**Kick-off: portable wet and dry vacuum cleaner**

Our dealers ask for a cleaner for house, garage and workshop that takes dust, shavings and spilled water, and also blows. The user pulls it along by its hose and carries it up stairs. Plan for 100,000 a year.

**Targets**
- Gross tank volume: at least 13 L. Liquid may be at 60 °C.
- In wet work it takes at least 6 L, then stops drawing by itself before water reaches the fan.
- Sealed suction: at least 12 kPa.
- Supply: 230 V, 50 Hz, at most 1,250 W.
- Height: at most 550 mm. It stands within a 480 mm circle, however its wheels are turned.
- Mass: at most 5 kg, empty, without hose and mains cord.
- With the wheels stuck at a threshold, a 15 N pull on the hose connection, from any side, must not tip the empty machine.
- Carried full by one hand: 150 N.
- Opened for emptying without tools, with at most 40 N on a thumb.
- It meets IEC 60335-1 and 60335-2-2. A 12 mm test finger reaches nothing live or driven.

**Must fit**

Our existing 35 mm hose, for suction and for blowing. Its cuff slides over a 54 mm round spigot and locks with a hooked slot on a 5 mm pin. The pin stands 2.5 mm proud on top, 9 mm behind the spigot's mouth. Whatever passes the hose must reach the tank.

**Shop**

We are a mid-sized appliance maker with press shop, plastics shop, welding, coating and assembly lines. Suppliers nearby do die casting, extrusion, blow and rotational moulding, turning, cold forming, rubber, foam, textiles, wire, motors and electrical parts.

---

### What suction, water and carrying ask for

I take 18 kPa as the upper suction load. On a 294 mm tank that presses the lid down with 18 kPa × π × 0.147² = 1,220 N, and the same pressure tries to buckle the wall. Carrying pulls the other way: 150 N from the handle through the head to the tank, so 75 N for each of two latches. I allow for 40 L/s of air with the hose open. That air may be wet, so it must stay away from the windings.

### Head on top, tank below, castors outside

The motor, fan and filter hang from a lid that lifts off, and the tank stays free to tip out. These are the choices that shape the rest:

| Choice | Taken | Alternative | Why it loses |
|---|---|---|---|
| Tank shape | 293 mm inside, 240 mm high | 240 mm inside | 13 L needs 287 mm above the floor instead of 221 mm: 561 mm overall |
| Tank wall | 0.5 mm stainless | Moulded PP | At 60 °C (E about 500 MPa), 2.5 mm buckles at about 11 kPa. 3.5 mm reaches 25 kPa and saves some 170 g, but leaves little margin |
| Fan | One 125 mm stage | One 100 mm stage | 0.4 × 1.2 × 147² = 10 kPa, under the 12 kPa asked |
| Motor cooling | Its own fan, room air | Working air | Damp air would pass the windings |
| Water stop | Float | Probe and relay | The fan still draws while it runs down, and electronics sit by the water |
| Castors | On outriggers, 180 mm from the axis | Under the tank, 125 mm | Tips at 12 N |

The steel wall's buckling pressure is 0.92 × E × (t/r)^2.5 ÷ (L/r) = 73 kPa, four times the load. A rolled bead stiffens it further.

For tipping, the line between two castors lies 127 mm from the axis. A castor that trails inward takes off 12 mm. The inlet is 268 mm up, so the machine tips at 4.2 × 9.81 × 115 ÷ 268 = 17.7 N.

### Making suction with one stage

At 28,000 rpm the 125 mm impeller has a tip speed of 183 m/s. With a pressure coefficient of 0.4, it gives 0.4 × 1.2 × 183² = 16 kPa.

The back disc is 1 mm aluminium. Its own mass stresses the hole with about 0.825 × 2,700 × 183² = 75 MPa. The alloy yields at some 190 MPa, which leaves a margin for the vanes' pull and the slots, to be proved by an overspeed run. A PP disc would carry 25 MPa all the time, close to its short-term yield, and would creep.

Nine curved vanes are staked between disc and shroud. The bowl's intake neck reaches 2.5 mm into the impeller's eye, with 1.1 mm clear sideways. Air leaves the bowl into a ring channel in the lid, then through the blower port. The channel's wall stands in a groove in the bowl's flange, with 0.05 mm play a side.

### Stopping before water reaches the fan

The float is a PP cup with its mouth down, so it needs no welded seam. It weighs 44 g, or 0.43 N. Air at 40 L/s lifts it with an estimated 0.36 N, still to be tested, so the 2.5 mm wall is there for weight.

Trapped air floats the cup when it is 9 mm deep. It rises 36 mm between eight cage ribs and meets an EPDM seat ring. The water then stands about 139 mm above the tank's foot: (139 − 19) mm × 0.0674 m² = 8 L. Suction holds the float shut with 18 kPa × π × 0.03² = 51 N until the motor is switched off.

A foam sleeve on the cage filters wet air. For dry dust a cloth bag goes over it, held by an elastic hem.

### Keeping the motor dry and cool

The motor stands in a well in the lid. Room air enters under the cover's left side, passes down through the motor and leaves on the right; a baffle separates the two streams. Below the motor, the spacer's flange flings spray off, and its hub runs 0.2 mm clear in the motor's pilot.

The motor screws tighten on steel stubs through the plastic floor, so creep of the warm plastic doesn't loosen them.

### Latches that open by thumb

Each latch is one acetal moulding with a springy tongue, 42 mm wide and about 2.3 mm thick. Its hook stands 3.2 mm over a bar in the lid, and a rake draws it in under load. Bending it clear by a push at its tip takes about 38 N if the root is rigid. The root gives, so I expect 20 to 35 N.

### Pieces, materials and processes

At 100,000 a year, moulds and press tools are justified throughout.

| Pieces | Material | Process | What it asks of the shape |
|---|---|---|---|
| Tank shell | Stainless 304 | Punched, rolled, seam welded, beaded | One thickness; holes clear of the bead |
| Tank bottom | Stainless 304 | Drawn | Bend radius of several thicknesses |
| Base, inlet socket, deflector, handle, fan bowl, float, cage, exhaust cap | PP | Injection moulding | Draft, even walls, windows or slides at catches |
| Lid, cover, baffle | PP V0 | Injection moulding | The same; flame-retardant near live parts |
| Cord clamp | PA6 V0 | Injection moulding | Plain pull |
| Latches | Acetal | Injection moulding | Core rises under the hook |
| Impeller disc, vanes, shroud, washer | Aluminium 5052-H32 | Stamping; vanes staked | Slots wide enough to punch |
| Spacer | Steel C10C, zinc plated | Cold heading | No undercut along the axis |
| Seat ring | EPDM | Compression moulding | Parting line at the lip's outer edge, off the sealing face |
| Foam filter, silencer | Open-cell polyurethane | Die cutting | Even thickness |
| Cloth filter and its bottom | Polyester fleece | Die cutting, sewing | Flat panels |

**Bought:** a 1,100 W wet pick-up motor with shaft seal and thermal cut-out, four 35 mm twin-wheel castors, a double-pole switch, plug and cord, bend guard, elastic, screws, washers and nut.

### Order of assembly

1. Weld the bottom into the shell. Screw on the inlet and latches, with a gauge on the rim to set the hooks' height. Snap on the base, then the castors.
2. Stake and balance the impeller.
3. Screw the motor into the lid. Add spacer, impeller, washer and nut, and balance the whole rotor.
4. Screw on the bowl, then baffle, cord and clamp.
5. Fit switch and handle to the cover. Plug in the leads while the cover is held above the motor, then screw it down.
6. Add seat ring, float, cage, filters and exhaust cap. Latch the head on.

### Check against the brief

| Target | Verdict |
|---|---|
| Tank, 13 L | Met: 14.9 L |
| Water before shut-off, 6 L | To be tested; calculated about 8 L, less if the air stream takes the float early |
| Liquid at 60 °C | To be tested |
| Sealed suction, 12 kPa | To be tested; estimated at 16 kPa |
| 230 V, 1,250 W | To be tested; the motor is rated 1,100 W |
| Height, 550 mm | Met: 495 mm |
| Standing circle, 480 mm | Met: 432 mm with castors turned outward |
| Mass, 5 kg | Met: 4.2 kg |
| Hose pull, 15 N | Met at the inlet: 17.7 N, and above 15 N while the centre of mass is within 17 mm of the axis. Missed with the hose on the blower port, 359 mm up: 13.2 N. Five castors, 200 mm from the axis, must replace the four before release: with some 0.1 kg more for the fifth castor and longer legs, 4.3 × 9.81 × (200 × cos 36° − 12) ÷ 359 = 17.6 N, in a 472 mm circle. How five longer legs join the base's ring, between its ribs and catches, has still to be worked out. The model still has four castors |
| Carrying, 150 N | To be tested, above all the tank wall at the latches |
| Thumb force, 40 N | To be tested; estimated at 20 to 35 N |
| Hose fit and passage | Met: 54 mm spigots with the pin, and bores of about 48 mm. The narrowest place, the deflector's mouth, passes a 39 mm ball |
| Standards and test finger | To be tested. Intake gaps are under 9 mm and cooling slots about 10 mm high; the open blower port needs the closest look |

**Weak spots I accept, except the first**
- Lying on its side, the cleaner has no water protection, as the float only leans between its ribs. Before release, fall tests must show that water running into the head stays off live parts: one with the motor running and the water just too low to shut the float, and one with 8 L in the tank and the motor switched off but plugged in.
- The lid has no gasket. Suction presses it onto the rim, and some air leaks in.
- With the float shut and the plastic warm, the impeller's clearance may fall from 1.1 to about 0.8 mm.

design.py (build123d, millimetres) builds the pieces and their assembly, and ends with product, the parts list, where each made piece names the folder of its shop programs. Its other words: bodies: what moves as one, the first standing still; joins: how the copies of a body hold; joints: a tree, each at 0 in the pose drawn; after: joints that move first; holds_by: the pair that keeps a setting, or hand, or load; stops: copies that meet at the end of a range; rolls: how it runs on the floor; cables: drawn only; order: each copy with the way it comes from, and how far; show: about six seconds of the product at work; comes_out: pulls right out; along: threaded on before the wire is fixed; limbs: a latch, tab or flap that bends as part of its piece; carries: the load of its use; yearly: how many are made in a year; spec: the ratings, loads, sizes and flows of such a product; turn: leaves its place by turning. Part 1 of 2:

FILE: design.py
from functools import cache
from math import degrees, radians, sin, sqrt, tan

from build123d import *


WALL, THIN, RIB, PLAY = 2.5, 2, 1.2, 0.3  # mouldings
DRAFT, LEAST = 1, 0.6  # degrees on walls, and on ribs and in bores
BIG, SMALL = (4.2, 16), (3.5, 13)  # thread-forming screws
BIG_PILOT, SMALL_PILOT, BIG_CLEAR, SMALL_CLEAR, BIG_BOSS, SMALL_BOSS = 3.3, 2.8, 4.5, 4, 9, 7.5

# Castors and base
WHEEL_D, WHEEL_W, CASTOR_W, HOOD_D, HOOD_W, TRAIL, CASTOR_R = 35, 13, 38, 41, 32, 12, 180
STEM_D, STEM_H, GRIP_D, GRIP_Z = 11, 22, 11.6, 17  # standard 11 x 22 grip-ring stem
BASE_Z, BASE_R, BASE_H, SHOULDER_Z, LEG_TIP_R, LEG_FLANK, LEG_TIP_H, LEG_KNEE = 43, 159, 67, 50, 21, 40, 16, (183, 26)
SEAT_Z, SEAT_R, BASE_HOLE_R, BASE_RIBS, CORE_H = 41.5, 149.7, 134, 24, 60

# Tank, heights from its foot
TANK_Z, TANK_R, TANK_H, BEAD_Z, BEAD_W, BEAD_OUT = BASE_Z + SEAT_Z, 147, 240, 102, 19, 4
SHEET, RIM_D, HEM_D, HEM_H, PAN_Z, PAN_H, PAN_CROWN, PAN_BEND = 0.5, 5, 2.5, 4, 1, 11, 14, 2.5
TANK_IN = TANK_R - SHEET
CATCH_R, CATCH_Z, CATCH_W, CATCH_SLIT = TANK_R + 0.1, SEAT_Z + HEM_H + PLAY, 24, 2.5

# Hose ports, for the locking cuff of a 35 mm hose
PORT_D, PORT_BORE, PIN_D, PIN_H, PIN_BACK = 54, 50, 5, 2.5, 9
INLET_Z, INLET_L, COLLAR_D, COLLAR_L, INLET_PITCH, FLANGE_W, FLANGE_BOW = 184, 29, 57, 10, 45, 52, 3.5
INLET_HOLE, SPIGOT_D, SPIGOT_L, SCOOP_L, PAD_Z, BARB, BARB_L, BARB_ARC = 53, 52, 30, 36, 6, 1.5, 5, 60
BLOW_X, BLOW_Z, DUCT_Y, BAY_Y, BLOW_Y, BAY_W = -55, 32, 42, 112, 134, 72
CAP_L, CAP_TURN, CAP_NOTCH, SILENCER_T, GRILLE_Z, GRILLE_PITCH = 17, 20, 0.9, 10, 7, 6

# Lid; all heights in the head are from its deck
DECK = TANK_Z + TANK_H + WALL
LID_R, SKIRT_H, RIM_ROUND, DOME_R, DOME_LEAN, DOME_DROP, DOME_H, TILT, NOSE_FLAT = 160, 16.5, 3, 145.5, 12, 10, 24, 3, 134
POCKET_D, POCKET_R, POCKET_RIM, POCKET_FRONT, POCKET_PANEL = 29, 136, 3, 139.5, 11
POCKET_ANGLES = (-45, 27, 153)
LOOP_H, LOOP_ROOT, LOOP_TAB, WINDOW_W, BAR_X, BAR_Z = 30, 161, 62, 52, 171.3, -21.5
LOOP_ROWS = [(-LOOP_H, 188, 57, 32), (-18, 187, 54.5, 30), (-6, 182.5, 46.5, 24), (-0.5, 174, 37, 16)]  # z, reach, half width, corner
LIP_H, LIP_PLAY, RIM_PLAY, RIM_RIBS, WINDOW_FLARE = 9, 1.2, 0.6, 24, 1.6
CHANNEL_R, CHANNEL_Z, JOINT_Z, LID_RIBS, WELL_R, WELL_RIM, WELL_RIBS, MOTOR_Z = 82.5, 47, 1, 20, 45, 4, 8, -3
SPLASH_X, SPLASH_Z, SPLASH_L = -70, 52, 126
TOWERS, TOWER_D = [(-34, -88, 84), (34, -88, 84), (2, 93, 105), (28, 89, 103)], 13
BOWL_SCREWS = PolarLocations(90, 6, 40).locations
CORD_X, CORD_Z, CORD_D, CLAMP_Y, CLAMP_PITCH, CLAMP_T, CORD_GAP, GUARD_Y, GUARD_D, GUARD_L = 63, 34, 6.5, 69.5, 18, 3, 4.6, 79, 10, 45

# Latches
LATCH_W, LATCH_X, LATCH_TOP, LATCH_Z, LATCH_FOOT = 82, 166, -31, -48, -55
TONGUE_X, TONGUE_T, TONGUE_W, TONGUE_TOP, TONGUE_LEAN, TONGUE_CORNER, HOOK = 168.7, 2.3, 42, -2.5, 9, 4, 3.5
HOOK_RAKE, HOOK_PLAY = 0.6, 0.2
LATCH_BACK, LATCH_SEAT_X, LATCH_SCREW_Z, LATCH_PITCH = -11, 145.2, -36, 16

# Cover
HULL_ROWS = [(-150, 99, (78, 41.5), (58, 79), 89), (-15, 109, (88, 49), (66.5, 89), 113.5),
             (120, 118, (97, 57), (75, 93), 121)]  # y, foot x, lower crease, shoulder crease, top z
SPINE_X, BAND_X, BAND_DROP, CROWN, LEDGE, BAND_BACK, FLANK_X, FLANK_BOW = 37, 50, 5, 3.5, 0.8, 12, 120, 22
SPINE_ROWS = [(-6, 39.5, 48, -144, 107), (79, 36.5, 46, -129, 101), (79.5, 36.4, 45.9, -128, 100.9),
              (130, 36, 45, -87, 98)]  # z, half widths, front, back
FLANK_ROWS = [(-6, (108, -70), -130, 103), (61, (83, -70), -123, 90), (61.5, (82.5, -69.5), -122, 89.9),
              (125, (50, -62), -86, 85)]  # z, front corner, front, back
FLUTES = [[(101, -110, -6, 29), (92, -99, 90, 31)], [(121, 71, -6, 21), (102, 61, 90, 23)]]  # x, y, z, radius
VENT = [(-71, 0), (47, 0), (42, 30), (-68, 25.5)]
SWITCH_Y, SWITCH_Z, SWITCH_L, SWITCH_W, SWITCH_H, PIVOT_Z, ROCK = -86, 105, 48, 26, 8, 6, 5
CUTOUT, SWITCH_DEEP, TAB, TAB_PITCH = (30, 22), 18, (0.8, 6.3, 8), 11  # standard 30 x 22 cut-out and 6.3 tabs
DRAIN_W, DRAIN = 3.5, [(-126, 94), (-98.5, SWITCH_Z - 0.5)]

# Handle, sizes from its tilted foot plane
HANDLE_Y, HANDLE_Z, HANDLE_L, HANDLE_H, HANDLE_LEAN = 11, 128.5, 132, 38, 24
FOOT_W, GRIP_W, GRIP_CROWN, ARCH_L, ARCH_H, GROOVES, GROOVE_PITCH = 47, 34, 7, 112, 26.5, 7, 12
HANDLE_PITCH, HEAD_HOLE, HANDLE_RIB_PITCH = 115, 9.5, 10
PLINTH_H, PLINTH_W, PLINTH_L, SADDLE_L, SADDLE_DEEP, PANEL = 19, 76, 156, 102, 7, (51, 88)
SADDLE_ROWS = [(-45, 30, 4), (0, 0, 0), (45, 30, 4)]  # x, longer, deeper
HANDLE_SEATS = [(0, y, y * tan(radians(TILT)) + 3) for y in (-HANDLE_PITCH / 2, HANDLE_PITCH / 2)]

# Motor and fan
MOTOR_D, MOTOR_H, COWL_D, COWL_H, MOTOR_PCD, SHAFT_D, SHAFT_FLAT, SHAFT_L = 75, 78, 60, 22, 50, 8, 3.2, 23
PILOT_D, PILOT_H, STUB_D, STUB_H, TERMINAL_R, MOTOR_WASHER = 22, 4.5, 7, WALL - 0.1, 34, (4.3, 12, 1)
SPACER_H, SPACER_FLANGE, SPACER_BORE, HUB_D, HUB_GAP, WASHER_D, WASHER_T, KEY_PLAY = 8, 3, 8.03, 14, 0.2, 24, 2, 0.02
FAN_D, DISC_T, BLADE_T, BLADE_H, BLADES, EYE_D, EYE_H, EYE_BEND = 125, 1, 0.8, 9, 9, 44, 4, 2.4
BLADE_R, BLADE_OFF, BLADE_FROM, BLADE_ARC, STAKES, STAKE_ARC, STAKE_H = 52, 35, -148, 55, (6, 21, 36, 51), 3, 0.5
FAN_Z = MOTOR_Z - 0.5 - SPACER_H - DISC_T
BAFFLE_R, BAFFLE_Z, BAFFLE_PITCH, BAFFLE_SPLAY, BAFFLE_COLLAR, CRUSH_RIBS = 51, 67, 116, 12, 8, 8
LEAD_D, CLIP_D, CLIP_H, CLIPS = 2.4, 3, 10, [(52, 38), (52, -4), (52, -46), (0, -44.5)]
SLACK_X, SLACK_Y, SLACK_Z = 14, -104, 22  # the leads' slack hangs in the cover's nose

# Bowl, float and filter
BOWL_H, EAR_T, SPIGOT_H, RING_R, SNAP, SNAP_Z, SNAP_H, SNAP_ARC = 33, 4, 3, 65.6, 1, 4.5, 3, 14
NECK_R, NECK_H, NECK_TOP, NECK_BEAD, GRID_PITCH, BOWL_RIBS, BOWL_RIB_H = EYE_D / 2 - 1, 10, 9, 0.25, 10, 12, 8.5
BOWL_R, EYE_RING_R, FAN_GAP = CHANNEL_R - WALL - 0.7, EYE_D / 2 + BLADE_T + 1, 3.8
JOINT_LIP, JOINT_PLAY, JOINT_LEAD = 1.5, 0.05, 0.5
SEAL_D, SEAL_H, SEAL_STRETCH, FLOAT_D, FLOAT_H, FLOAT_WALL, FLOAT_LIFT, FLOAT_PLAY = 60, 15, 0.8, 80, 65, WALL, 36, 2
CAGE_R, CAGE_IN, BAND_R, BAND_H, CAGE_RINGS, CAGE_BARS, CAGE_REST, FOAM_T, FOAM_GRIP = 61.5, 54.5, 68, 20, 4, 8, 5, 8, 1.5
CLOTH_T, CLOTH_GRIP, ELASTIC_W, ELASTIC_T = 1, 0.2, 15, 1.5
CAGE_H = SEAL_H + FLOAT_LIFT + FLOAT_H + CAGE_REST
BOWL_Z = JOINT_Z - BOWL_H
CAGE_Z, SLEEVE_H, SLEEVE_R, SLEEVE_ARC = BOWL_Z - CAGE_H, CAGE_H - BAND_H - THIN + 2 * FOAM_GRIP, CAGE_R - FOAM_GRIP, 359.9
CLOTH_R = BAND_R - CLOTH_GRIP
PLUG_AT = (-70, 235, 18)

UP, DOWN = (Align.CENTER, Align.CENTER, Align.MIN), (Align.CENTER, Align.CENTER, Align.MAX)
ON, OUT = (Align.CENTER, Align.MIN), (Align.MIN, Align.CENTER)
CUT, KEEP = Mode.SUBTRACT, Mode.INTERSECT
FLIP = Rot(180, 0, 0)
FOOT = Pos(0, HANDLE_Y, HANDLE_Z) * Rot(TILT, 0, 0)
CATCHES = [90 * k + 45 - 180 / BASE_RIBS for k in range(4)]
CASTORS = {1: (CASTOR_R, 0), 2: (0, CASTOR_R), 3: (-CASTOR_R, 0), 4: (0, -CASTOR_R)}
MOTOR_SCREWS = PolarLocations(MOTOR_PCD / 2, 4, 45).locations
TERMINALS = PolarLocations(TERMINAL_R, 2, 255, 30, endpoint=True).locations
INLET_SCREWS = GridLocations(INLET_PITCH, INLET_PITCH, 2, 2).locations
LATCH_SCREWS = [Pos(LATCH_SEAT_X - SHEET, y, LATCH_SCREW_Z) * Rot(0, -90, 0) for y in (-LATCH_PITCH, 0, LATCH_PITCH)]
CLAMP_SCREWS = [(CORD_X + s * CLAMP_PITCH / 2, CLAMP_Y, CORD_Z + CORD_GAP / 2) for s in (-1, 1)]
BAFFLE_SCREWS = [(0, s * BAFFLE_PITCH / 2, CHANNEL_Z) for s in (-1, 1)]
BLADE_PLACES = [p * Rot(0, 0, BLADE_FROM) for p in PolarLocations(BLADE_OFF, BLADES)]


def lean(height, angle=DRAFT):
    return height * tan(radians(angle))


def post(d, h, angle=DRAFT, mode=Mode.ADD):
    """A drafted round, d across where it is placed, that widens over h (downward if negative)."""
    Cone(d / 2, d / 2 + lean(abs(h), angle), abs(h), rotation=(180 * (h < 0), 0, 0), align=UP, mode=mode)


def cored(d, h):
    """A hole that is d across at its mouth and narrows over h."""
    post(d, h, -LEAST, CUT)


def rib(length, h, tip=RIB):
    """A drafted rib along x, with its tip at z = 0 and its root at h."""
    with BuildPart() as body:
        with BuildSketch(Plane.YZ):
            root = tip + 2 * lean(h, LEAST)
            Polygon((-tip / 2, 0), (tip / 2, 0), (root / 2, h), (-root / 2, h), align=None)
        extrude(amount=length / 2, both=True)
    return body.part


def barrel(side, front, back):
    """A plan through the corners of its right side, mirrored, with bowed ends."""
    left = [(-x, y) for x, y in side]
    with BuildSketch() as plan:
        with BuildLine():
            ThreePointArc(left[0], (0, front), side[0])
            Polyline(side)
            ThreePointArc(side[-1], (0, back), left[-1])
            Polyline(left[::-1])
        make_face()
    return plan.sketch


def arch(width, height, angle, corner, below):
    """An arch that is width wide at y = 0; its legs lean by angle and run on below."""
    with BuildSketch() as outline:
        with Locations((0, -below)):
            Trapezoid(width + 2 * lean(below, angle), height + below, 90 - angle, align=ON)
        fillet(outline.vertices().group_by(Axis.Y)[-1], corner)
    return outline.sketch


def tunnel(r, below):
    """A half round on drafted legs."""
    with BuildSketch() as outline:
        with BuildLine():
            top = CenterArc((0, 0), r, DRAFT, 180 - 2 * DRAFT)
            Polyline(top @ 1, (-r - lean(below), -below), (r + lean(below), -below), top @ 0)
        make_face()
    return outline.sketch


def tank_holes():
    with BuildPart() as holes:
        with BuildSketch(Plane.XZ.offset(TANK_R).shift_origin((0, -TANK_R, INLET_Z))):
            Circle(INLET_HOLE / 2)
            with Locations(INLET_SCREWS):
                Circle(SMALL_CLEAR / 2)
        extrude(amount=5, both=True)
        with Locations((0, 0, DECK - TANK_Z)), PolarLocations(0, 2), Locations(LATCH_SCREWS):
            Cylinder(SMALL_CLEAR / 2, 10)
    return holes.part


def latch_seat(grow=0):
    """A flat pressed into the tank's wall, on which a latch and its screws bear."""
    with BuildPart() as body:
        with BuildSketch(Plane.XZ), Locations((LATCH_SEAT_X - grow, LATCH_SCREW_Z)):
            half = 4.5 + grow * tan(radians(22.5))
            Polygon((0, -half), (5, -half - 5), (5, half + 5), (0, half), align=None)
        extrude(amount=LATCH_W, both=True)
        Cylinder(TANK_R, TANK_H, rotation=(0, 0, 90), mode=KEEP)
    return body.part


def make_tank_shell():
    with BuildPart() as shell:
        with BuildSketch(Plane.YZ):
            with BuildLine() as wall:
                low = Line((TANK_IN, HEM_D / 2), (TANK_IN, BEAD_Z - BEAD_W / 2))
                high = Line((TANK_IN, BEAD_Z + BEAD_W / 2), (TANK_IN, TANK_H - RIM_D / 2))
                ThreePointArc(low @ 1, (TANK_IN + BEAD_OUT, BEAD_Z), high @ 0)
                fillet(wall.vertices().sort_by(Axis.Y)[1:3], 2 * SHEET)
                JernArc(high @ 1, (0, 1), RIM_D / 2, -270)  # curled rim
                hem = JernArc(low @ 0, (0, -1), HEM_D / 2, 180)
                Line(hem @ 1, (TANK_IN + HEM_D, HEM_H))
                offset(amount=SHEET, side=Side.RIGHT)
            make_face()
        revolve()
        with Locations((0, 0, DECK - TANK_Z)), PolarLocations(0, 2):
            add(latch_seat(SHEET))
            add(latch_seat(), mode=CUT)
        add(tank_holes(), mode=CUT)
    return shell.part


def pan(inset=0, below=0):
    """The crowned bottom of the tank, solid."""
    with BuildPart() as body:
        with BuildSketch(Plane.XZ) as half:
            with BuildLine():
                r, top = TANK_IN - inset, PAN_H - inset
                rim = Polyline((0, top + PAN_CROWN), (0, -below), (r, -below), (r, top + inset * 2 * PAN_CROWN / r))
                TangentArc(rim @ 0, rim @ 1, tangent=(1, 0))
            make_face()
            fillet(half.vertices().group_by(Axis.X)[-1].sort_by(Axis.Y)[-1], PAN_BEND - inset)
        revolve()
    return body.part


def make_tank_bottom():
    with BuildPart() as bottom:
        add(pan())
        add(pan(SHEET), mode=CUT)
    return bottom.part


def outrigger(inset):
    tip = CASTOR_R + LEG_TIP_R + 1
    with BuildPart() as body:
        with BuildSketch():
            with BuildLine():
                nose = CenterArc((CASTOR_R, 0), LEG_TIP_R - inset, -67, 134)
                flanks = [PolarLine(nose @ end, LEG_FLANK, direction=(nose % end) * (2 * end - 1)) for end in (0, 1)]
                Line([flank @ 1 for flank in flanks])
            make_face()
        extrude(amount=BASE_H)
        draft(body.faces().filter_by(Axis.Z, reverse=True), Plane.XY, DRAFT)
        with BuildSketch(Plane.YZ):
            with BuildLine():
                back = FilletPolyline([(r, z - 1.25 * inset) for r, z in ((tip, LEG_TIP_H), LEG_KNEE, (BASE_R - 1.5, SHOULDER_Z))], radius=30)
                Polyline(back @ 1, (BASE_R - 1.5, 0), (tip, 0), back @ 0)
            make_face()
        revolve(mode=KEEP)
    return body.part


def catch_windows():
    """A window under each catch and a slit up either side leave it hanging as a spring tab."""
    with BuildPart() as windows:
        with BuildSketch(*[Plane.YZ.rotated((0, 0, a)).offset(CATCH_R - 2) for a in CATCHES]):
            with Locations((0, CORE_H - 0.2)):
                Trapezoid(CATCH_W + 2 * CATCH_SLIT + 2 * lean(CORE_H), CORE_H, 90 - DRAFT, align=(Align.CENTER, Align.MAX))
            with Locations((0, CORE_H)):
                Trapezoid(CATCH_W, CORE_H - CATCH_Z, 90 - DRAFT, rotation=180, align=ON, mode=CUT)
        extrude(amount=SEAT_R + WALL + 2 - CATCH_R)
    return windows.part


def make_base():
    with BuildPart() as leg:
        with Locations((CASTOR_R, 0, 0.5)):  # ribs
            add(rib(2 * LEG_FLANK, SHOULDER_Z), rotation=(0, 0, 90))
            with GridLocations(0, STEM_D - THIN, 1, 2):
                add(rib(2 * LEG_FLANK, SHOULDER_Z))
        post(2 * BASE_R + 0.2, SHOULDER_Z, LEAST)
        with Locations((CASTOR_R, 0)):  # socket with a groove for the grip ring
            post(STEM_D + 2 * WALL, SHOULDER_Z)
            cored(STEM_D + 2 * lean(GRIP_Z - 1, LEAST), SHOULDER_Z)
            with Locations((0, 0, GRIP_Z)):
                Torus(GRIP_D / 2 - 2, 2, mode=CUT)
        add(outrigger(THIN / 2), mode=KEEP)
        add(outrigger(0) - outrigger(THIN))
    with BuildPart() as channel:
        with BuildSketch(Plane.XZ):
            r, under = BASE_R - THIN, SEAT_Z - THIN
            Polygon((BASE_HOLE_R + THIN, 0), (r, 0), (r - lean(SHOULDER_Z), SHOULDER_Z - 3), (SEAT_R + 3.4, CORE_H), (SEAT_R + 2.2, CORE_H),
                    (SEAT_R + THIN, under), (BASE_HOLE_R + THIN + lean(under), under), align=None)
        revolve()
        with Locations((0, 0, 0.5)), PolarLocations(TANK_R, BASE_RIBS):
            add(rib(30, BASE_H, 1), mode=CUT)
    with BuildPart() as base:
        with BuildSketch(Plane.YZ):
            with BuildLine():
                shoulder = SagittaArc((BASE_R - lean(SHOULDER_Z) - LEDGE, SHOULDER_Z), (SEAT_R + 1.5, BASE_H), -1)
                Polyline(shoulder @ 1, (SEAT_R + 0.4, BASE_H), (SEAT_R, SEAT_Z), (BASE_HOLE_R + lean(SEAT_Z), SEAT_Z),
                         (BASE_HOLE_R, 0), (BASE_R, 0), shoulder @ 0 + (LEDGE, 0), shoulder @ 0)
            make_face()
        revolve()
        with PolarLocations(0, 4):
            add(leg.part)
        add(channel.part, mode=CUT)
        arc = degrees((CATCH_W + CATCH_SLIT) / SEAT_R)
        with BuildSketch(*[Plane.XZ.rotated((0, 0, a - arc / 2)) for a in CATCHES]), Locations((CATCH_R, CATCH_Z)):
            Polygon((0, 0), (3.2, 0), (3.2, 8), (0, 0.8), align=None)  # catches over the tank's hem
        revolve(revolution_arc=arc)
        add(catch_windows(), mode=CUT)
    return base.part


def make_castor_stem():
    with BuildPart() as stem:
        Cylinder(STEM_D / 2, GRIP_Z, align=UP)
        Cylinder(STEM_D / 2 - 0.5, STEM_H, align=UP)
        Cylinder(7, 2, align=DOWN)
        Cylinder(3, 16, align=DOWN)
        with Locations((0, 0, GRIP_Z)):
            Torus(GRIP_D / 2 - 1, 1)
    return stem.part


def make_castor_hood():
    top = BASE_Z - 2 - WHEEL_D / 2
    with BuildPart() as hood:
        with BuildSketch(Plane.XZ):
            Circle(HOOD_D / 2)
            Polygon((-30, 0), (0, -6), (30, -18), (30, 30), (-30, 30), align=None, mode=KEEP)
        extrude(amount=HOOD_W / 2, both=True)
        chamfer(hood.edges().filter_by(GeomType.CIRCLE), 1)
        with Locations((TRAIL, 0, 0)):
            Cylinder(7.5, top, align=UP)
        with GridLocations(0, CASTOR_W - WHEEL_W, 1, 2):
            Cylinder(WHEEL_D / 2 + 1, WHEEL_W + 2 * PLAY, rotation=(90, 0, 0), mode=CUT)
        Cylinder(2.6, HOOD_W, rotation=(90, 0, 0), mode=CUT)
        with Locations((TRAIL, 0, top)):
            Hole(3.1, 15)
    return hood.part


def make_castor_wheels():
    with BuildPart() as wheels:
        with GridLocations(0, CASTOR_W - WHEEL_W, 1, 2):
            Cylinder(WHEEL_D / 2, WHEEL_W, rotation=(90, 0, 0))
        fillet(wheels.edges().filter_by(GeomType.CIRCLE), 1.5)
        Cylinder(2.5, HOOD_W, rotation=(90, 0, 0))
    return wheels.part


def tank_side(r, mode):
    """The tank's round wall, as the inlet pieces meet it."""
    with Locations((0, 0, -TANK_R)):
        Cylinder(r, 2 * PORT_D, rotation=(90, 0, 0), mode=mode)

def make_inlet_socket():
    with BuildPart() as socket:
        with BuildSketch(Plane.XY.offset(-PAD_Z)) as flange:
            with BuildLine():
                for k in range(4):
                    SagittaArc(*[Vector(s * FLANGE_W / 2, FLANGE_W / 2).rotate(Axis.Z, 90 * k) for s in (-1, 1)], FLANGE_BOW)
            make_face()
            fillet(flange.vertices(), 4.5)
        extrude(amount=2 * PAD_Z)
        tank_side(TANK_R + WALL, KEEP)
        with BuildSketch(Plane.XY.offset(COLLAR_L)):
            Circle(COLLAR_D / 2)
            for turn in (45, -45):
                SlotCenterToCenter(INLET_PITCH * sqrt(2), SMALL_BOSS, rotation=turn)
        extrude(amount=-2 * COLLAR_L, taper=-DRAFT)
        tank_side(TANK_R, CUT)
        with Locations((0, 0, COLLAR_L)):
            post(PORT_D, INLET_L - COLLAR_L, -LEAST)
        with Locations((0, 0, 1)):
            post(SPIGOT_D - PLAY, -SPIGOT_L - 1, -LEAST)
        with Locations(Pos(0, PORT_D / 2 + PIN_H, INLET_L - PIN_BACK) * Rot(90, 0, 0)):
            post(PIN_D, 2 * PIN_H)
        with Locations((0, 0, INLET_L)):
            post(PORT_BORE, -INLET_L - SPIGOT_L, -DRAFT, CUT)
        with Locations((0, 0, -WALL)), Locations(INLET_SCREWS):
            cored(SMALL_PILOT, COLLAR_L + 1)
    return socket.part

def scoop(inset):
    r = SPIGOT_D / 2 + THIN - inset
    with BuildPart() as body:
        post(2 * r, -SCOOP_L - r, -LEAST)
        fillet(body.edges().sort_by(Axis.Z)[0], r - 3)
    return body.part


def scoop_mouth():
    with BuildPart() as mouth:
        with BuildSketch(Plane.YZ):
            Polygon((-PORT_D, -SPIGOT_L), (-PORT_D, -2 * SCOOP_L), (0, -2 * SCOOP_L), (-6, -SPIGOT_L), align=None)
        extrude(amount=PORT_D, both=True)
    return mouth.part


def make_deflector():  # turns the stream down
    with BuildPart() as deflector:
        with BuildSketch(Plane.XY.offset(-2 * PAD_Z)):
            RectangleRounded(INLET_PITCH + 16, INLET_PITCH + 16, 8)
        extrude(amount=2 * PAD_Z, taper=-DRAFT)
        tank_side(TANK_IN - WALL, CUT)
        with Locations((0, 0, -PAD_Z)), Locations(INLET_SCREWS):
            post(BIG_BOSS, PAD_Z)
        add(scoop(0))
        with BuildSketch(*[Plane.YZ.rotated((0, 0, side - BARB_ARC / 2)) for side in (0, 180)]):  # barbs keep a dust bag's collar on
            with Locations((SPIGOT_D / 2 + THIN - lean(SPIGOT_L, LEAST), -SPIGOT_L)):
                Polygon((-0.3, 0), (BARB, BARB_L - 1.5), (BARB, BARB_L - 0.7), (-0.3, BARB_L), align=None)
        revolve(revolution_arc=BARB_ARC)
        tank_side(TANK_IN, KEEP)
        add([scoop(THIN), scoop_mouth()], mode=CUT)
        with Locations((0, 0, -PAD_Z)), Locations(INLET_SCREWS):
            cored(SMALL_CLEAR, PAD_Z)
    return deflector.part


@cache
def dome(inset):
    with BuildPart() as crown:
        with BuildSketch(Plane.YZ):
            with BuildLine():
                arc = SagittaArc((WELL_R, -1), (LID_R, -DOME_DROP), 1.3)
                Polyline(arc @ 1, (LID_R, -45), (0, -45), (0, -1), arc @ 0)
            make_face()
        revolve()
    with BuildPart() as body:
        with Locations(Pos(0, 0, -5) * Rot(0, 0, -90)):
            post(2 * (DOME_R + lean(5, DOME_LEAN) - inset), 40, -DOME_LEAN)
        add(Pos(0, 0, DOME_H - inset) * Rot(TILT, 0, 180) * crown.part, mode=KEEP)
        split(bisect_by=Plane((0, inset - NOSE_FLAT, 0), z_dir=(0, 1, -lean(1, 3))))
    return body.part


def pockets(grow):
    """Pockets in the dome's rim."""
    with BuildPart() as body:
        with BuildSketch(Plane.XY.offset(LOOP_H)), Locations([Rot(0, 0, a + 90) for a in POCKET_ANGLES]), Locations((0, -POCKET_R)):
            add(tunnel(POCKET_D / 2 + grow, POCKET_D))
        extrude(amount=-LOOP_H - 6, taper=4)
    return body.part


def pocket_fronts():
    """A wall with a sunk, tapered panel closes each pocket."""
    with BuildPart() as walls:
        with Locations([Rot(0, 0, a + 90) for a in POCKET_ANGLES]), Locations((0, -POCKET_FRONT, DOME_H)):
            add(FLIP * rib(POCKET_D, DOME_H + 1, THIN))
        with BuildSketch(*[Plane(Rot(0, 0, a) * Pos(POCKET_FRONT + 0.6, 0, 0.5) * Rot(0, -DRAFT, 0) * Plane.YZ.location) for a in POCKET_ANGLES]):
            Polygon([(s * (POCKET_PANEL / 2 + lean(z, 18)), z) for s, z in ((-1, 0), (1, 0), (1, DOME_H), (-1, DOME_H))], align=None)
        extrude(amount=THIN, mode=CUT)
        add(dome(0), mode=KEEP)
    return walls.part


def rim_groove():
    """The tank's rim seats between a lip and a ring of ribs, whose ramps centre the lid as it is set down."""
    with BuildPart() as groove:
        with Locations((0, 0, 0.2 - SKIRT_H)), PolarLocations(LID_R - RIM_D, RIM_RIBS, 180 / RIM_RIBS):
            add(rib(2 * RIM_D, SKIRT_H))
        with BuildSketch(Plane.XZ):
            r, skirt = TANK_IN + RIM_D + RIM_PLAY, LID_R - THIN
            Polygon((r - 0.1, -1), (r + 0.1, 1 - LIP_H), (skirt, -SKIRT_H - 1), (skirt, -1), align=None)
        revolve(mode=KEEP)
        with BuildSketch(Plane.XZ), Locations((TANK_IN - LIP_PLAY, -LIP_H)):
            Polygon((-1.8, 0), (-1, 0), (-0.1, 3), (0, LIP_H - 0.5), (-2, LIP_H - 0.5), align=None)
        revolve()
    return groove.part


def bay(grow):  # room for the hose cuff at the blower port; its floor falls outward
    with BuildPart() as body:
        with BuildSketch(Plane(Pos(BLOW_X, BAY_Y - grow, LEDGE - grow) * Rot(-DRAFT, 0, 0))):
            Trapezoid(BAY_W + 8 + 2 * grow, 45, 95, align=ON)
        extrude(amount=40, dir=(0, 0, 1))
    return body.part


@cache
def lid_body(inset):
    with BuildPart() as body:
        add(dome(inset))
        if not inset:
            add(dome(-LEDGE) & pockets(POCKET_RIM))
        add(pockets(inset), mode=CUT)
        add(bay(inset), mode=CUT)
        with Locations((0, 0, -LOOP_H)):
            post(2 * (LID_R - inset), LOOP_H - inset, -DRAFT)
        fillet(body.edges().filter_by_position(Axis.Z, -5, 1).sort_by(SortBy.LENGTH)[-1], RIM_ROUND - inset)
        for z, reach, half, corner in LOOP_ROWS:
            sink = inset * (1 + z / LOOP_H) ** 2
            with BuildSketch(Plane.XY.offset(z - sink)):
                RectangleRounded(2 * (reach - inset) + sink, 2 * (half - inset) + sink, corner - inset)
        loft()
        if not inset:  # a swelling where the loops meet the skirt
            for z, _, half, _ in LOOP_ROWS:
                with BuildSketch(Plane.XY.offset(z)):
                    Rectangle(2 * (LOOP_ROOT - lean(z)), 2 * (half + LEDGE))
            loft()
        for side in (0, 180):  # a window in each loop, with a bar across its outer side
            for reach, way in ((2 * LID_R, 1), (BAR_X + inset, -1)):
                with BuildSketch(Plane.XY.rotated((0, 0, side)).offset(BAR_Z - inset)):
                    Rectangle(reach, WINDOW_W + 2 * inset, align=OUT)
                    with Locations(Rot(0, 0, 180)):  # the skirt stops the latch's tongue
                        Circle(LID_R + PLAY - inset, mode=CUT)
                extrude(amount=way * LOOP_H, taper=-way * DRAFT, mode=CUT)
    return body.part


def skirt_cut():
    """The skirt is short, except beside the loops."""
    with BuildPart() as body:
        with BuildSketch(Plane.YZ), Locations((0, -LOOP_H)), GridLocations(2 * LOOP_TAB + LID_R, 0, 2, 1):
            Trapezoid(LID_R, LOOP_H - SKIRT_H, 87, align=ON)
        extrude(amount=2 * LID_R, both=True)
    return body.part


def hump(inset):
    """The ring channel round the motor well."""
    with BuildPart() as body:
        with Locations((0, 0, JOINT_Z)):
            post(2 * (CHANNEL_R - inset) - PLAY, CHANNEL_Z - JOINT_Z - inset, -DRAFT)
        fillet(body.edges().sort_by(Axis.Z)[-1], 14 - inset)
    return body.part


def duct(grow):
    with BuildPart() as body:
        with BuildSketch(Plane.XZ.offset(-BAY_Y)), Locations((BLOW_X, BLOW_Z)):
            add(tunnel(PORT_D / 2 + 0.5 + grow, BLOW_Z - 10))
        extrude(amount=BAY_Y)
        split(bisect_by=Plane((0, DUCT_Y, BLOW_Z), z_dir=(0, 1, -lean(1))))
    return body.part


BLOW = Pos(BLOW_X, BLOW_Y, BLOW_Z) * Rot(-90, 0, 180)


def blow_bore():
    with BuildPart() as bore, Locations(BLOW):
        post(PORT_BORE, DUCT_Y + WALL - BLOW_Y, -LEAST)
    return bore.part


def motor_room():
    """The inside of the well: ribs brace its floor and cradle the motor, whose pilot and four stubs pass the floor."""
    with BuildPart() as room:
        post(2 * WELL_R, MOTOR_H)
        with Locations((0, 0, MOTOR_H / 2)), PolarLocations(WELL_R, WELL_RIBS, 180 / WELL_RIBS):
            add(FLIP * rib(20, MOTOR_H), mode=CUT)
        post(MOTOR_D + PLAY, MOTOR_H, LEAST)
        Cylinder(PILOT_D / 2 + 0.1, 2 * WALL, align=DOWN)
        with Locations(MOTOR_SCREWS):
            Cylinder(STUB_D / 2 + 0.2, 2 * WALL, align=DOWN)
    return room.part


def make_lid():
    with BuildPart() as upper:  # what stands on the dome
        add(duct(0))
        for x, y, z in TOWERS:
            with Locations((x, y, z)):
                post(TOWER_D, -z)
        with Locations((SPLASH_X, DUCT_Y + 1.5 - SPLASH_L / 2, SPLASH_Z)):  # splash wall behind the intake vent
            add(FLIP * rib(SPLASH_L, SPLASH_Z - 10), rotation=(0, 0, 90))
        with Locations(CLAMP_SCREWS):
            post(SMALL_BOSS, -CORD_Z)
        with Locations((CORD_X, CLAMP_Y, CORD_Z - CORD_GAP / 2), (CORD_X, GUARD_Y, CORD_Z + GUARD_D / 2)):
            add(FLIP * rib(CLAMP_PITCH, DOME_H, THIN))
        with BuildSketch(Plane.XZ.offset(-GUARD_Y)), Locations((CORD_X, CORD_Z)):
            add(tunnel(GUARD_D / 2, GUARD_D), rotation=180)
        extrude(amount=THIN, both=True, mode=CUT)
        add(dome(WALL / 2), mode=CUT)
    with BuildPart() as lower:  # ribs against the suction, wall and bosses for the bowl
        with Locations((0, 0, JOINT_Z)):
            with Locations((0, 0, -4.4)), PolarLocations(POCKET_R, LID_RIBS, POCKET_ANGLES[0]):
                add(rib(POCKET_R, LOOP_H), rotation=(0, 7, 0))
            add([pockets(WALL / 2), bay(WALL / 2)], mode=CUT)
            post(2 * CHANNEL_R, DOME_H, LEAST)
            with Locations(BOWL_SCREWS):
                post(BIG_BOSS, DOME_H, LEAST)
                cored(BIG_PILOT, DOME_H)
        add(dome(WALL / 2), mode=KEEP)
    with BuildPart() as lid:
        add(lid_body(0))
        add([lid_body(WALL), skirt_cut()], mode=CUT)
        with BuildSketch(Plane.XY.offset(-LOOP_H)), PolarLocations(LOOP_ROOT, 2):  # the windows flare to find the tongues
            Rectangle(BAR_X + WINDOW_FLARE - LOOP_ROOT, WINDOW_W + 2 * WINDOW_FLARE, align=OUT)
        extrude(amount=6, taper=20, mode=CUT)
        with BuildSketch(Plane.XZ, Plane.XZ.rotated((0, 0, 180))), Locations((BAR_X, BAR_Z)):  # ridges that draw the hooks in
            Polygon((0, 0), (HOOK, 0), (0, HOOK_RAKE), align=None)
        extrude(amount=TONGUE_W / 2, both=True)
        add([hump(0), upper.part, lower.part, rim_groove(), pocket_fronts()])
        with Locations(BLOW * Pos(0, 0, BAY_Y - BLOW_Y)):  # blower port
            post(PORT_D, BLOW_Y - BAY_Y, -LEAST)
            Cylinder(PORT_D / 2, BAY_Y - DUCT_Y - 0.5, align=DOWN)
        with Locations((BLOW_X, BLOW_Y - PIN_BACK, BLOW_Z + PORT_D / 2 + PIN_H)):
            post(PIN_D, -2 * PIN_H)
        add([hump(WALL), blow_bore()], mode=CUT)
        with Locations((0, 0, MOTOR_Z - WALL)):  # motor well, whose rim stands up against splashes
            post(2 * (WELL_R + WALL), CHANNEL_Z + WELL_RIM + WALL - MOTOR_Z)
        add(Pos(0, 0, MOTOR_Z) * motor_room(), mode=CUT)
        with Locations(BAFFLE_SCREWS):
            post(SMALL_BOSS + 0.5, -14, -DRAFT)
        with Locations(BAFFLE_SCREWS + CLAMP_SCREWS):
            cored(SMALL_PILOT, 1 - SMALL[1])
        for x, y, z in TOWERS:
            with Locations((x, y, z - WALL)):
                post(TOWER_D - 2 * THIN, 10 - z, mode=CUT)
                Hole(BIG_CLEAR / 2, WALL)
    return lid.part


def latch_body(inset):
    with BuildPart() as body:
        with BuildSketch(Plane.XY.offset(LATCH_FOOT)):
            RectangleRounded(2 * (LATCH_X - inset), LATCH_W - 2 * inset, 17 - inset)
        extrude(amount=LATCH_BACK - LATCH_FOOT, taper=DRAFT)
        with BuildSketch(Plane.YZ):
            r, top = TANK_R + inset, LATCH_TOP - inset
            Polygon((r, LATCH_FOOT), (BAR_X, LATCH_FOOT), (BAR_X, top), (r + inset / 8, top), align=None)
        revolve(mode=KEEP)
        split(bisect_by=Plane.YZ)
    return body.part


def latch_step():
    with BuildPart() as body:
        with BuildSketch(Plane.XZ):
            Polygon((TANK_R + 3, LATCH_FOOT), (BAR_X + 9, LATCH_FOOT), (BAR_X + 9, LATCH_Z), (TANK_R + 7, LATCH_Z), align=None)
        extrude(amount=LATCH_W, both=True)
    return body.part


def make_latch():
    with BuildPart() as latch:
        with BuildSketch(Plane.XZ.rotated((0, 0, -15))), Locations((TANK_R, LATCH_TOP)):  # heel against the tank
            Polygon((0, 0), (3, 0), (THIN, LATCH_BACK - LATCH_TOP), (0, LATCH_BACK - LATCH_TOP), align=None)
        revolve(revolution_arc=30)
        with BuildSketch(Plane.XZ):  # tongue with a ramp and a raked hook, which swings down onto the bar
            with BuildLine():
                face, root, hook = TONGUE_X + TONGUE_T, LATCH_Z + WALL, BAR_Z + HOOK_PLAY
                ramp = SagittaArc((face + HOOK, hook), (TONGUE_X + 1.7, TONGUE_TOP), -0.5)
                Polyline(ramp @ 1, (TONGUE_X + 0.3, TONGUE_TOP), (TONGUE_X - 0.2, root), (LATCH_X - 1, root), (LATCH_X - 1, LATCH_Z),
                         (face - 0.3, LATCH_Z), (face, hook + HOOK_RAKE), ramp @ 0)
            make_face()
        extrude(amount=TONGUE_W, both=True)
        with BuildSketch(Plane.YZ):
            with Locations((0, LATCH_FOOT)):
                Trapezoid(TONGUE_W + 1.3, -LATCH_FOOT, 90 - DRAFT, align=ON)
            with Locations((0, BAR_Z)):
                add(arch(TONGUE_W + 0.5, TONGUE_TOP - BAR_Z, TONGUE_LEAN, TONGUE_CORNER, -LATCH_FOOT), mode=KEEP)
        extrude(amount=2 * TANK_R, mode=KEEP)
        add([latch_body(0) - [latch_body(THIN), latch_step()], latch_seat()])
        with BuildSketch(*[Plane(p).offset(-2) for p in LATCH_SCREWS]):  # screw bosses
            add(tunnel(SMALL_BOSS / 2, 4), rotation=90)
        extrude(amount=-13.5)
        with Locations(LATCH_SCREWS):
            cored(SMALL_PILOT, -1 - SMALL[1])
    return latch.part


@cache
def cover_body(inset):
    with BuildPart() as hull:
        for y, foot, (x1, z1), (x2, z2), top in HULL_ROWS:
            side = [(foot, -10), (x1 + LEDGE, z1), (x1, z1), (x2 + LEDGE, z2), (x2, z2), (BAND_X, top - BAND_DROP - 2 * LEDGE),
                    (BAND_X - LEDGE / 2, top - BAND_DROP), (SPINE_X + LEDGE / 2, top - LEDGE), (SPINE_X, top)]
            side = [(x - 0.7 * inset, z - inset) for x, z in side]
            with BuildSketch(Plane.XZ.offset(-y)):
                with BuildLine():
                    low, high = Polyline(side[:5]), Polyline(side[5:])
                    SagittaArc(low @ 1, high @ 0, (BAND_X - x2) / 10)
                    mirror(about=Plane.YZ)
                    for (x, z), bow in ((side[0], -1), (side[-1], CROWN)):
                        ThreePointArc((x, z), (0, z + bow), (-x, z))
                make_face()
        loft()
    with BuildPart() as plinth:  # the handle's two feet, with a saddle between them
        for z, w, l in ((-PLINTH_H - 3 * inset, PLINTH_W + 2 * inset, PLINTH_L + inset), (-inset, FOOT_W - inset, HANDLE_L - inset)):
            with BuildSketch(Plane.XY.offset(z)):
                add(barrel([(w / 2, GRIP_CROWN - l / 2), (w / 2, l / 2 - GRIP_CROWN)], -l / 2, l / 2))
        loft()
        for x, longer, deeper in SADDLE_ROWS:
            with BuildSketch(Plane.YZ.offset(x)):
                add(arch(SADDLE_L + longer + 2.3 * inset, SADDLE_DEEP + deeper + inset, 30, 4 + inset, 5), rotation=180)
        loft(mode=CUT)
    with BuildPart() as flutes:
        for flute in FLUTES:
            for x, y, z, r in flute:
                with BuildSketch(Plane((x, y, z))):
                    Circle(r + inset)
            loft()
        mirror(about=Plane.YZ)
    with BuildPart() as body:
        for z, half, band, front, back in SPINE_ROWS:
            half, band, front, back = half - inset / 2, band - inset, front + inset, back - inset
            with BuildSketch(Plane.XY.offset(z - 0.4 * inset)):
                add(barrel([(half, front), (half + LEDGE / 2, front + 1.5 * LEDGE), (band, front + BAND_BACK), (band, back - BAND_BACK),
                            (half, back)], front - CROWN, back + CROWN))
        loft(ruled=True)
        for z, (x, y), front, back in FLANK_ROWS:
            front, back = front + inset, back - inset
            with BuildSketch(Plane.XY.offset(z - 0.4 * inset)):
                add(barrel([(x - inset, y + inset / 2), (FLANK_X, back - FLANK_BOW)], front, back))
        loft(ruled=True)
        add(hull.part, mode=KEEP)
        add(flutes.part, mode=CUT)
        add(FOOT * plinth.part)
    return body.part


def vents():
    with BuildPart() as slots:
        with BuildSketch(Plane.YZ) as slot:
            Polygon(VENT, align=None)
            fillet(slot.vertices().sort_by(Axis.Y)[2:], 3)
        extrude(amount=LID_R, both=True)
        with BuildSketch(Plane.XZ.offset(-GUARD_Y)), Locations((CORD_X, CORD_Z)):  # notches for cord and duct
            add(tunnel(GUARD_D / 2 + 0.1, CORD_Z))
        extrude(amount=-20)
        add(duct(PLAY))
    return slots.part


def make_cover():
    with BuildPart() as inner:  # bosses and the switch's floor
        with Locations(TOWERS):
            post(BIG_BOSS, 25, LEAST)
        with Locations((0, HANDLE_Y, HANDLE_Z - 19)), Locations(HANDLE_SEATS):
            post(BIG_BOSS, 20, LEAST)
        with BuildSketch(Plane.XY.offset(SWITCH_Z - THIN)), Locations((0, SWITCH_Y)):
            SlotOverall(SWITCH_L + 5, SWITCH_W + 5)
        extrude(amount=SWITCH_H, taper=-DRAFT)
        with BuildSketch(Plane.YZ):
            Polygon([(y, z - THIN) for y, z in DRAIN] + [(y, z + 10) for y, z in DRAIN[::-1]], align=None)
        extrude(amount=DRAIN_W / 2 + THIN, both=True)
        add(cover_body(WALL / 2), mode=KEEP)
    with BuildPart() as cover:
        add(cover_body(0))
        with BuildSketch(Plane.XY.offset(SWITCH_Z + SWITCH_H)), Locations((0, SWITCH_Y)):  # switch collar
            SlotOverall(SWITCH_L + 4, SWITCH_W + 4)
        extrude(amount=-2 * SWITCH_H, taper=-7)
        add(cover_body(WALL), mode=CUT)
        add(inner.part)
        add([dome(-LEDGE - PLAY), vents()], mode=CUT)
        split(bisect_by=Plane.XY.offset(PLAY))
        with BuildSketch(Plane.XY.offset(SWITCH_Z)), Locations((0, SWITCH_Y)):
            SlotOverall(SWITCH_L + 2 * PLAY, SWITCH_W + 2 * PLAY)
        extrude(amount=SWITCH_H + 1, taper=-DRAFT, mode=CUT)
        with Locations((0, SWITCH_Y, SWITCH_Z)):
            Box(*CUTOUT, SWITCH_DEEP, mode=CUT)
        with BuildSketch(Plane.YZ):  # drain
            Polygon(DRAIN + [(y, z + 15) for y, z in DRAIN[::-1]], align=None)
        extrude(amount=DRAIN_W / 2, both=True, mode=CUT)
        with BuildSketch(Plane(FOOT * Rot(90, 0, 0))), Locations((0, -SADDLE_DEEP - LEDGE)):  # sunk panel under the handle
            Rectangle(PANEL[0], SADDLE_DEEP)
            Circle(250, align=(Align.CENTER, Align.MAX), mode=CUT)
        extrude(amount=PANEL[1] / 2, both=True, mode=CUT)
        with Locations(TOWERS):
            cored(BIG_PILOT, BIG[1] - 1.5)
        with Locations((0, HANDLE_Y, HANDLE_Z)), Locations(HANDLE_SEATS):
            cored(BIG_PILOT, -1 - BIG[1])
    return cover.part

@cache
def handle_body(inset):
    with BuildPart() as body:
        for x, less in ((-FOOT_W / 2 - 1, GRIP_CROWN), (0, 0), (FOOT_W / 2 + 1, GRIP_CROWN)):
            with BuildSketch(Plane.YZ.offset(x)):
                add(arch(HANDLE_L - 2.2 * (less + inset), HANDLE_H - less - inset, HANDLE_LEAN, 19 - less - inset, 2))
        loft()
        with BuildSketch(Plane.XZ):
            Polygon([(s * (w / 2 - inset), z) for s, w, z in ((-1, FOOT_W, 0), (1, FOOT_W, 0), (1, GRIP_W, HANDLE_H + 1), (-1, GRIP_W, HANDLE_H + 1))], align=None)
        extrude(amount=HANDLE_L, both=True, mode=KEEP)
    return Rot(TILT, 0, 0) * body.part


def hand_room():
    with BuildPart() as room:
        with BuildSketch(Plane.YZ):
            add(arch(ARCH_L, ARCH_H, HANDLE_LEAN, 10, 10), rotation=TILT)
        extrude(amount=HANDLE_L, both=True)
    return room.part

def make_handle():
    with BuildPart() as ribs:
        with Locations((0, 0, -5)), GridLocations(HANDLE_RIB_PITCH, 0, 3, 1):
            add(rib(HANDLE_L, HANDLE_H + 10), rotation=(0, 0, 90))
        add(hand_room(), mode=CUT)
        with Locations((0, 0, -5)), Locations(HANDLE_SEATS):
            post(HEAD_HOLE + 3.5, HANDLE_H + 5)
        add(handle_body(WALL / 2), mode=KEEP)
    with BuildPart() as grooves:
        with Locations(Rot(TILT, 0, 0) * Pos(0, 0, HANDLE_H - 5.5)), GridLocations(0, GROOVE_PITCH, 1, GROOVES):
            Box(FOOT_W, THIN, 10, align=UP)
        add(handle_body(0.8), mode=CUT)
    with BuildPart() as handle:
        add(handle_body(0))
        add([handle_body(WALL), hand_room(), grooves.part], mode=CUT)
        add(ribs.part)
        with Locations(HANDLE_SEATS):
            post(HEAD_HOLE, HANDLE_H, LEAST, CUT)
            Hole(BIG_CLEAR / 2, 5)
    return handle.part


def make_switch():
    with BuildPart() as switch:
        with BuildSketch():
            SlotOverall(SWITCH_L, SWITCH_W)
        extrude(amount=SWITCH_H + 1)
        offset(amount=-1, openings=switch.faces().sort_by(Axis.Z)[-1])
        Box(CUTOUT[0] - 0.2, CUTOUT[1] - 0.2, SWITCH_DEEP, align=DOWN)
        with BuildSketch(Plane.XZ), Locations((0, -THIN - 0.1)):  # snap wings
            Trapezoid(CUTOUT[0] + 1.2, 6, 80, rotation=180, align=ON)
        extrude(amount=2, both=True)
        with Locations((0, 0, -SWITCH_DEEP)), GridLocations(TAB_PITCH, TAB_PITCH, 2, 2):
            Box(*TAB, align=DOWN)
        with Locations((0, 0, PIVOT_Z)):
            Cylinder(1.6, SWITCH_W, rotation=(90, 0, 0), mode=CUT)
    return switch.part


def make_rocker():
    with BuildPart() as rocker:
        with BuildSketch(Plane.XY.offset(-3)):
            SlotOverall(SWITCH_L - 3.5, SWITCH_W - 2.6)
        extrude(amount=11)
        with Locations((0, 0, 155.5)):
            Cylinder(150, SWITCH_L, rotation=(90, 0, 0), mode=CUT)
        fillet(rocker.faces().sort_by(Axis.Z)[-1].edges(), 1.2)
        Cylinder(1.5, SWITCH_W, rotation=(90, 0, 0))
    return rocker.part


def make_motor():
    with BuildPart() as motor:
        Cylinder(MOTOR_D / 2, MOTOR_H, align=UP)
        Cylinder(PILOT_D / 2, PILOT_H, align=DOWN)  # the spacer's hub runs closely in it, ahead of the shaft seal
        Cylinder(HUB_D / 2 + HUB_GAP, PILOT_H, align=DOWN, mode=CUT)
        with Locations(MOTOR_SCREWS):  # the screws tighten on these stubs, and the washers only nip the plastic
            Cylinder(STUB_D / 2, STUB_H, align=DOWN)
            Hole(2, 10)
        with Locations((0, 0, MOTOR_H)):
            Cylinder(COWL_D / 2, COWL_H, align=UP)
            Cylinder(COWL_D / 2 - 1.5, COWL_H - 1.5, align=UP, mode=CUT)
            with Locations(TERMINALS):
                Box(*TAB, align=UP)
            with PolarLocations(MOTOR_PCD / 2 - 3, 4):  # cooling passages
                Cylinder(6, MOTOR_H - 8, align=DOWN, mode=CUT)
        with BuildSketch(Plane.XY.offset(MOTOR_H + COWL_H)):  # fan guard, with slots narrower than a lead
            with GridLocations(0, 3, 1, 17):
                Rectangle(COWL_D, 2)
            Circle(COWL_D / 2 - 3, mode=KEEP)
        extrude(amount=-THIN, mode=CUT)
        with Locations((0, 0, 15)), PolarLocations(COWL_D / 2, 4):
            Box(20, 20, 14, mode=CUT)
        Hole(6.05, MOTOR_H)
    return motor.part


def keyed(grow):
    """The shaft's section, with its driving flat."""
    with BuildSketch() as section:
        Circle(SHAFT_D / 2 + grow)
        split(bisect_by=Plane.YZ.offset(SHAFT_FLAT + grow), keep=Keep.BOTTOM)
    return section.sketch


def make_rotor():
    with BuildPart() as rotor:
        with BuildSketch():
            add(keyed(0))
        extrude(amount=-SHAFT_L)
        with Locations((0, 0, -0.5)):
            Cylinder(6, MOTOR_H + 15, align=UP)
        with Locations((0, 0, MOTOR_H + 8)), PolarLocations(15, 7):  # cooling fan, which blows down through the motor
            Box(22, 1, 10, rotation=(40, 0, 0))
    return rotor.part


def make_spacer():  # its flange flings spray away from the motor's pilot
    with BuildPart() as spacer:
        Cylinder(WASHER_D / 2, SPACER_FLANGE, align=UP)
        Cylinder(HUB_D / 2, SPACER_H, align=UP)
        fillet(spacer.edges().filter_by(GeomType.CIRCLE), 0.4)
        Hole(SPACER_BORE / 2)
    return spacer.part


def blade_arc(middle, arc, grow=0):
    """A length of the blade's curve, in plan."""
    with BuildSketch() as plan:
        with BuildLine():
            CenterArc((0, 0), BLADE_R, middle - arc / 2 - grow, arc + 2 * grow)
        trace(line_width=BLADE_T + 2 * grow)
    return plan.sketch


def make_blade():
    with BuildPart() as blade:
        extrude(blade_arc(BLADE_ARC / 2, BLADE_ARC), BLADE_H, dir=(0, 0, 1))
        for z, high, grow in ((-BLADE_T, BLADE_T + BLADE_H + DISC_T, 0), (-BLADE_T - STAKE_H, STAKE_H, 0.4), (BLADE_H + DISC_T, STAKE_H, 0.4)):
            with BuildSketch(Plane.XY.offset(z)):  # tabs and their staked heads
                add([blade_arc(a, STAKE_ARC, grow) for a in STAKES])
            extrude(amount=high)
    return blade.part


def stake_slots():
    """Round-ended, as they lie across the hoop stress."""
    with BuildSketch() as slots:
        with Locations(BLADE_PLACES), Locations([Rot(0, 0, a) for a in STAKES]), Locations((BLADE_R, 0)):
            SlotCenterToCenter(BLADE_R * radians(STAKE_ARC) - 0.2, BLADE_T + 0.1, rotation=90)
    return slots.faces()


def make_back_disc():
    with BuildPart() as disc:
        with BuildSketch():
            Circle(FAN_D / 2)
            add([keyed(KEY_PLAY), *stake_slots()], mode=CUT)
        extrude(amount=DISC_T)
    return disc.part


def make_fan_washer():
    with BuildPart() as washer:
        with BuildSketch():
            Circle(WASHER_D / 2)
            add(keyed(KEY_PLAY), mode=CUT)
        extrude(amount=WASHER_T)
    return washer.part


def make_shroud():
    with BuildPart() as shroud:
        with BuildSketch(Plane.XZ):
            with BuildLine():
                FilletPolyline((EYE_D / 2, -EYE_H), (EYE_D / 2, 0), (FAN_D / 2, 0), radius=EYE_BEND + BLADE_T)
                offset(amount=BLADE_T, side=Side.RIGHT)
            make_face()
        revolve()
        with BuildSketch():
            add(stake_slots())
        extrude(amount=-BLADE_T, mode=CUT)
    return shroud.part


def bowl_body(inset):
    with BuildPart() as body:
        with Locations((0, 0, inset)):
            post(2 * (BOWL_R - inset - lean(BOWL_H)), BOWL_H + inset)
        fillet(body.edges().sort_by(Axis.Z)[0], 5 - inset)
    return body.part


def make_bowl():
    with BuildPart() as intake:
        with Locations((0, 0, THIN)):
            post(2 * (NECK_R - THIN), -NECK_H - THIN)
            post(2 * (NECK_R - THIN), NECK_TOP)
        with Locations((0, 0, THIN - BOWL_RIB_H)), GridLocations(0, GRID_PITCH, 1, 3):  # finger guard
            add(rib(EYE_D, BOWL_RIB_H), mode=CUT)
    hub = NECK_R + WALL + 1
    with BuildPart() as bowl:
        with BuildSketch(Plane.XY.offset(BOWL_H)):  # flange with six ears
            Circle(CHANNEL_R + THIN)
            with Locations(BOWL_SCREWS):
                SlotCenterPoint((-5, 0), (0, 0), 12)
        extrude(amount=-EAR_T, taper=DRAFT)
        add(bowl_body(0))
        # the channel's wall stands in a groove between spigot and lip, whose flanks still seal when suction pulls on the bowl
        with BuildSketch(Plane.XZ), Locations((0, BOWL_H)):
            r = CHANNEL_R - WALL - PLAY / 2 - JOINT_PLAY
            Polygon((0, 0), (r, 0), (r - lean(SPIGOT_H / 2), SPIGOT_H / 2), (r - JOINT_LEAD, SPIGOT_H), (0, SPIGOT_H), align=None)
            r, rim = CHANNEL_R + JOINT_PLAY, CHANNEL_R + THIN
            Polygon((r, 0), (rim, 0), (rim - lean(JOINT_LIP), JOINT_LIP), (r + JOINT_LEAD, JOINT_LIP), (r + lean(JOINT_LIP / 2), JOINT_LIP / 2), align=None)
        revolve()
        add(bowl_body(THIN), mode=CUT)
        with BuildSketch(Plane.XZ):  # rings round the seat ring and inside the cage, with ribs between them
            for r, h in ((hub, BOWL_RIB_H), (RING_R - THIN, NECK_H)):
                Polygon((r, 1), (r + lean(h), -h), (r + THIN - lean(h), -h), (r + THIN, 1), align=None)
            # a ring round the eye's lip holds back air that would return to the eye, and leaves the floor room to rise
            r, top = EYE_RING_R, FAN_Z - BLADE_H - BLADE_T - FAN_GAP - BOWL_Z
            Polygon((r, 1.5), (r + RIB + 0.2, 1.5), (r + RIB + 0.1, top), (r + 0.1, top), align=None)
        revolve()
        with Locations((0, 0, -BOWL_RIB_H)), PolarLocations((hub + RING_R) / 2, BOWL_RIBS, 180 / BOWL_RIBS):
            add(rib(RING_R - hub - THIN, BOWL_RIB_H + 1))
        with BuildSketch(*[Plane.XZ.rotated((0, 0, side - SNAP_ARC / 2)) for side in (0, 180)]), Locations((RING_R, -SNAP_Z)):  # tabs
            Polygon((-1, 0), (-1, -SNAP_H - 2), (SNAP, -0.6), (SNAP, 0), align=None)
        revolve(revolution_arc=SNAP_ARC)
        post(2 * NECK_R, NECK_TOP, -DRAFT)  # the neck reaches into the impeller's eye
        post(2 * NECK_R, -NECK_H, -DRAFT)
        with Locations((0, 0, 3 - NECK_H)):  # bead for the seat ring
            Torus(NECK_R - lean(NECK_H) + NECK_BEAD - 0.8, 0.8)
        add(intake.part, mode=CUT)
        with Locations((0, NECK_R - 1, THIN), (0, -EYE_RING_R, THIN)):  # staggered slots drain spray
            add(rib(2 * THIN, NECK_TOP), rotation=(0, 0, 90), mode=CUT)
        with Locations((0, 0, BOWL_H)), Locations(BOWL_SCREWS):
            post(BIG_CLEAR, -EAR_T, mode=CUT)
    return bowl.part


def make_seat_ring():  # stretched over the neck
    r, lip = NECK_R - SEAL_STRETCH, SEAL_D / 2
    with BuildPart() as ring:
        with BuildSketch(Plane.XZ):
            Polygon((r, 0), (r, -NECK_H), (lip - 2, -SEAL_H), (lip, -SEAL_H), (lip, 0.6 - SEAL_H), (r + WALL, 1 - NECK_H), (r + WALL, 0), align=None)
        revolve()
    return ring.part


def make_float():  # its weight keeps it down in the full air stream
    with BuildPart() as cup:
        post(FLOAT_D, FLOAT_H, -DRAFT)
        fillet(cup.edges().sort_by(Axis.Z)[-1], 6)
        offset(amount=-FLOAT_WALL, openings=cup.faces().sort_by(Axis.Z)[0])
    return cup.part
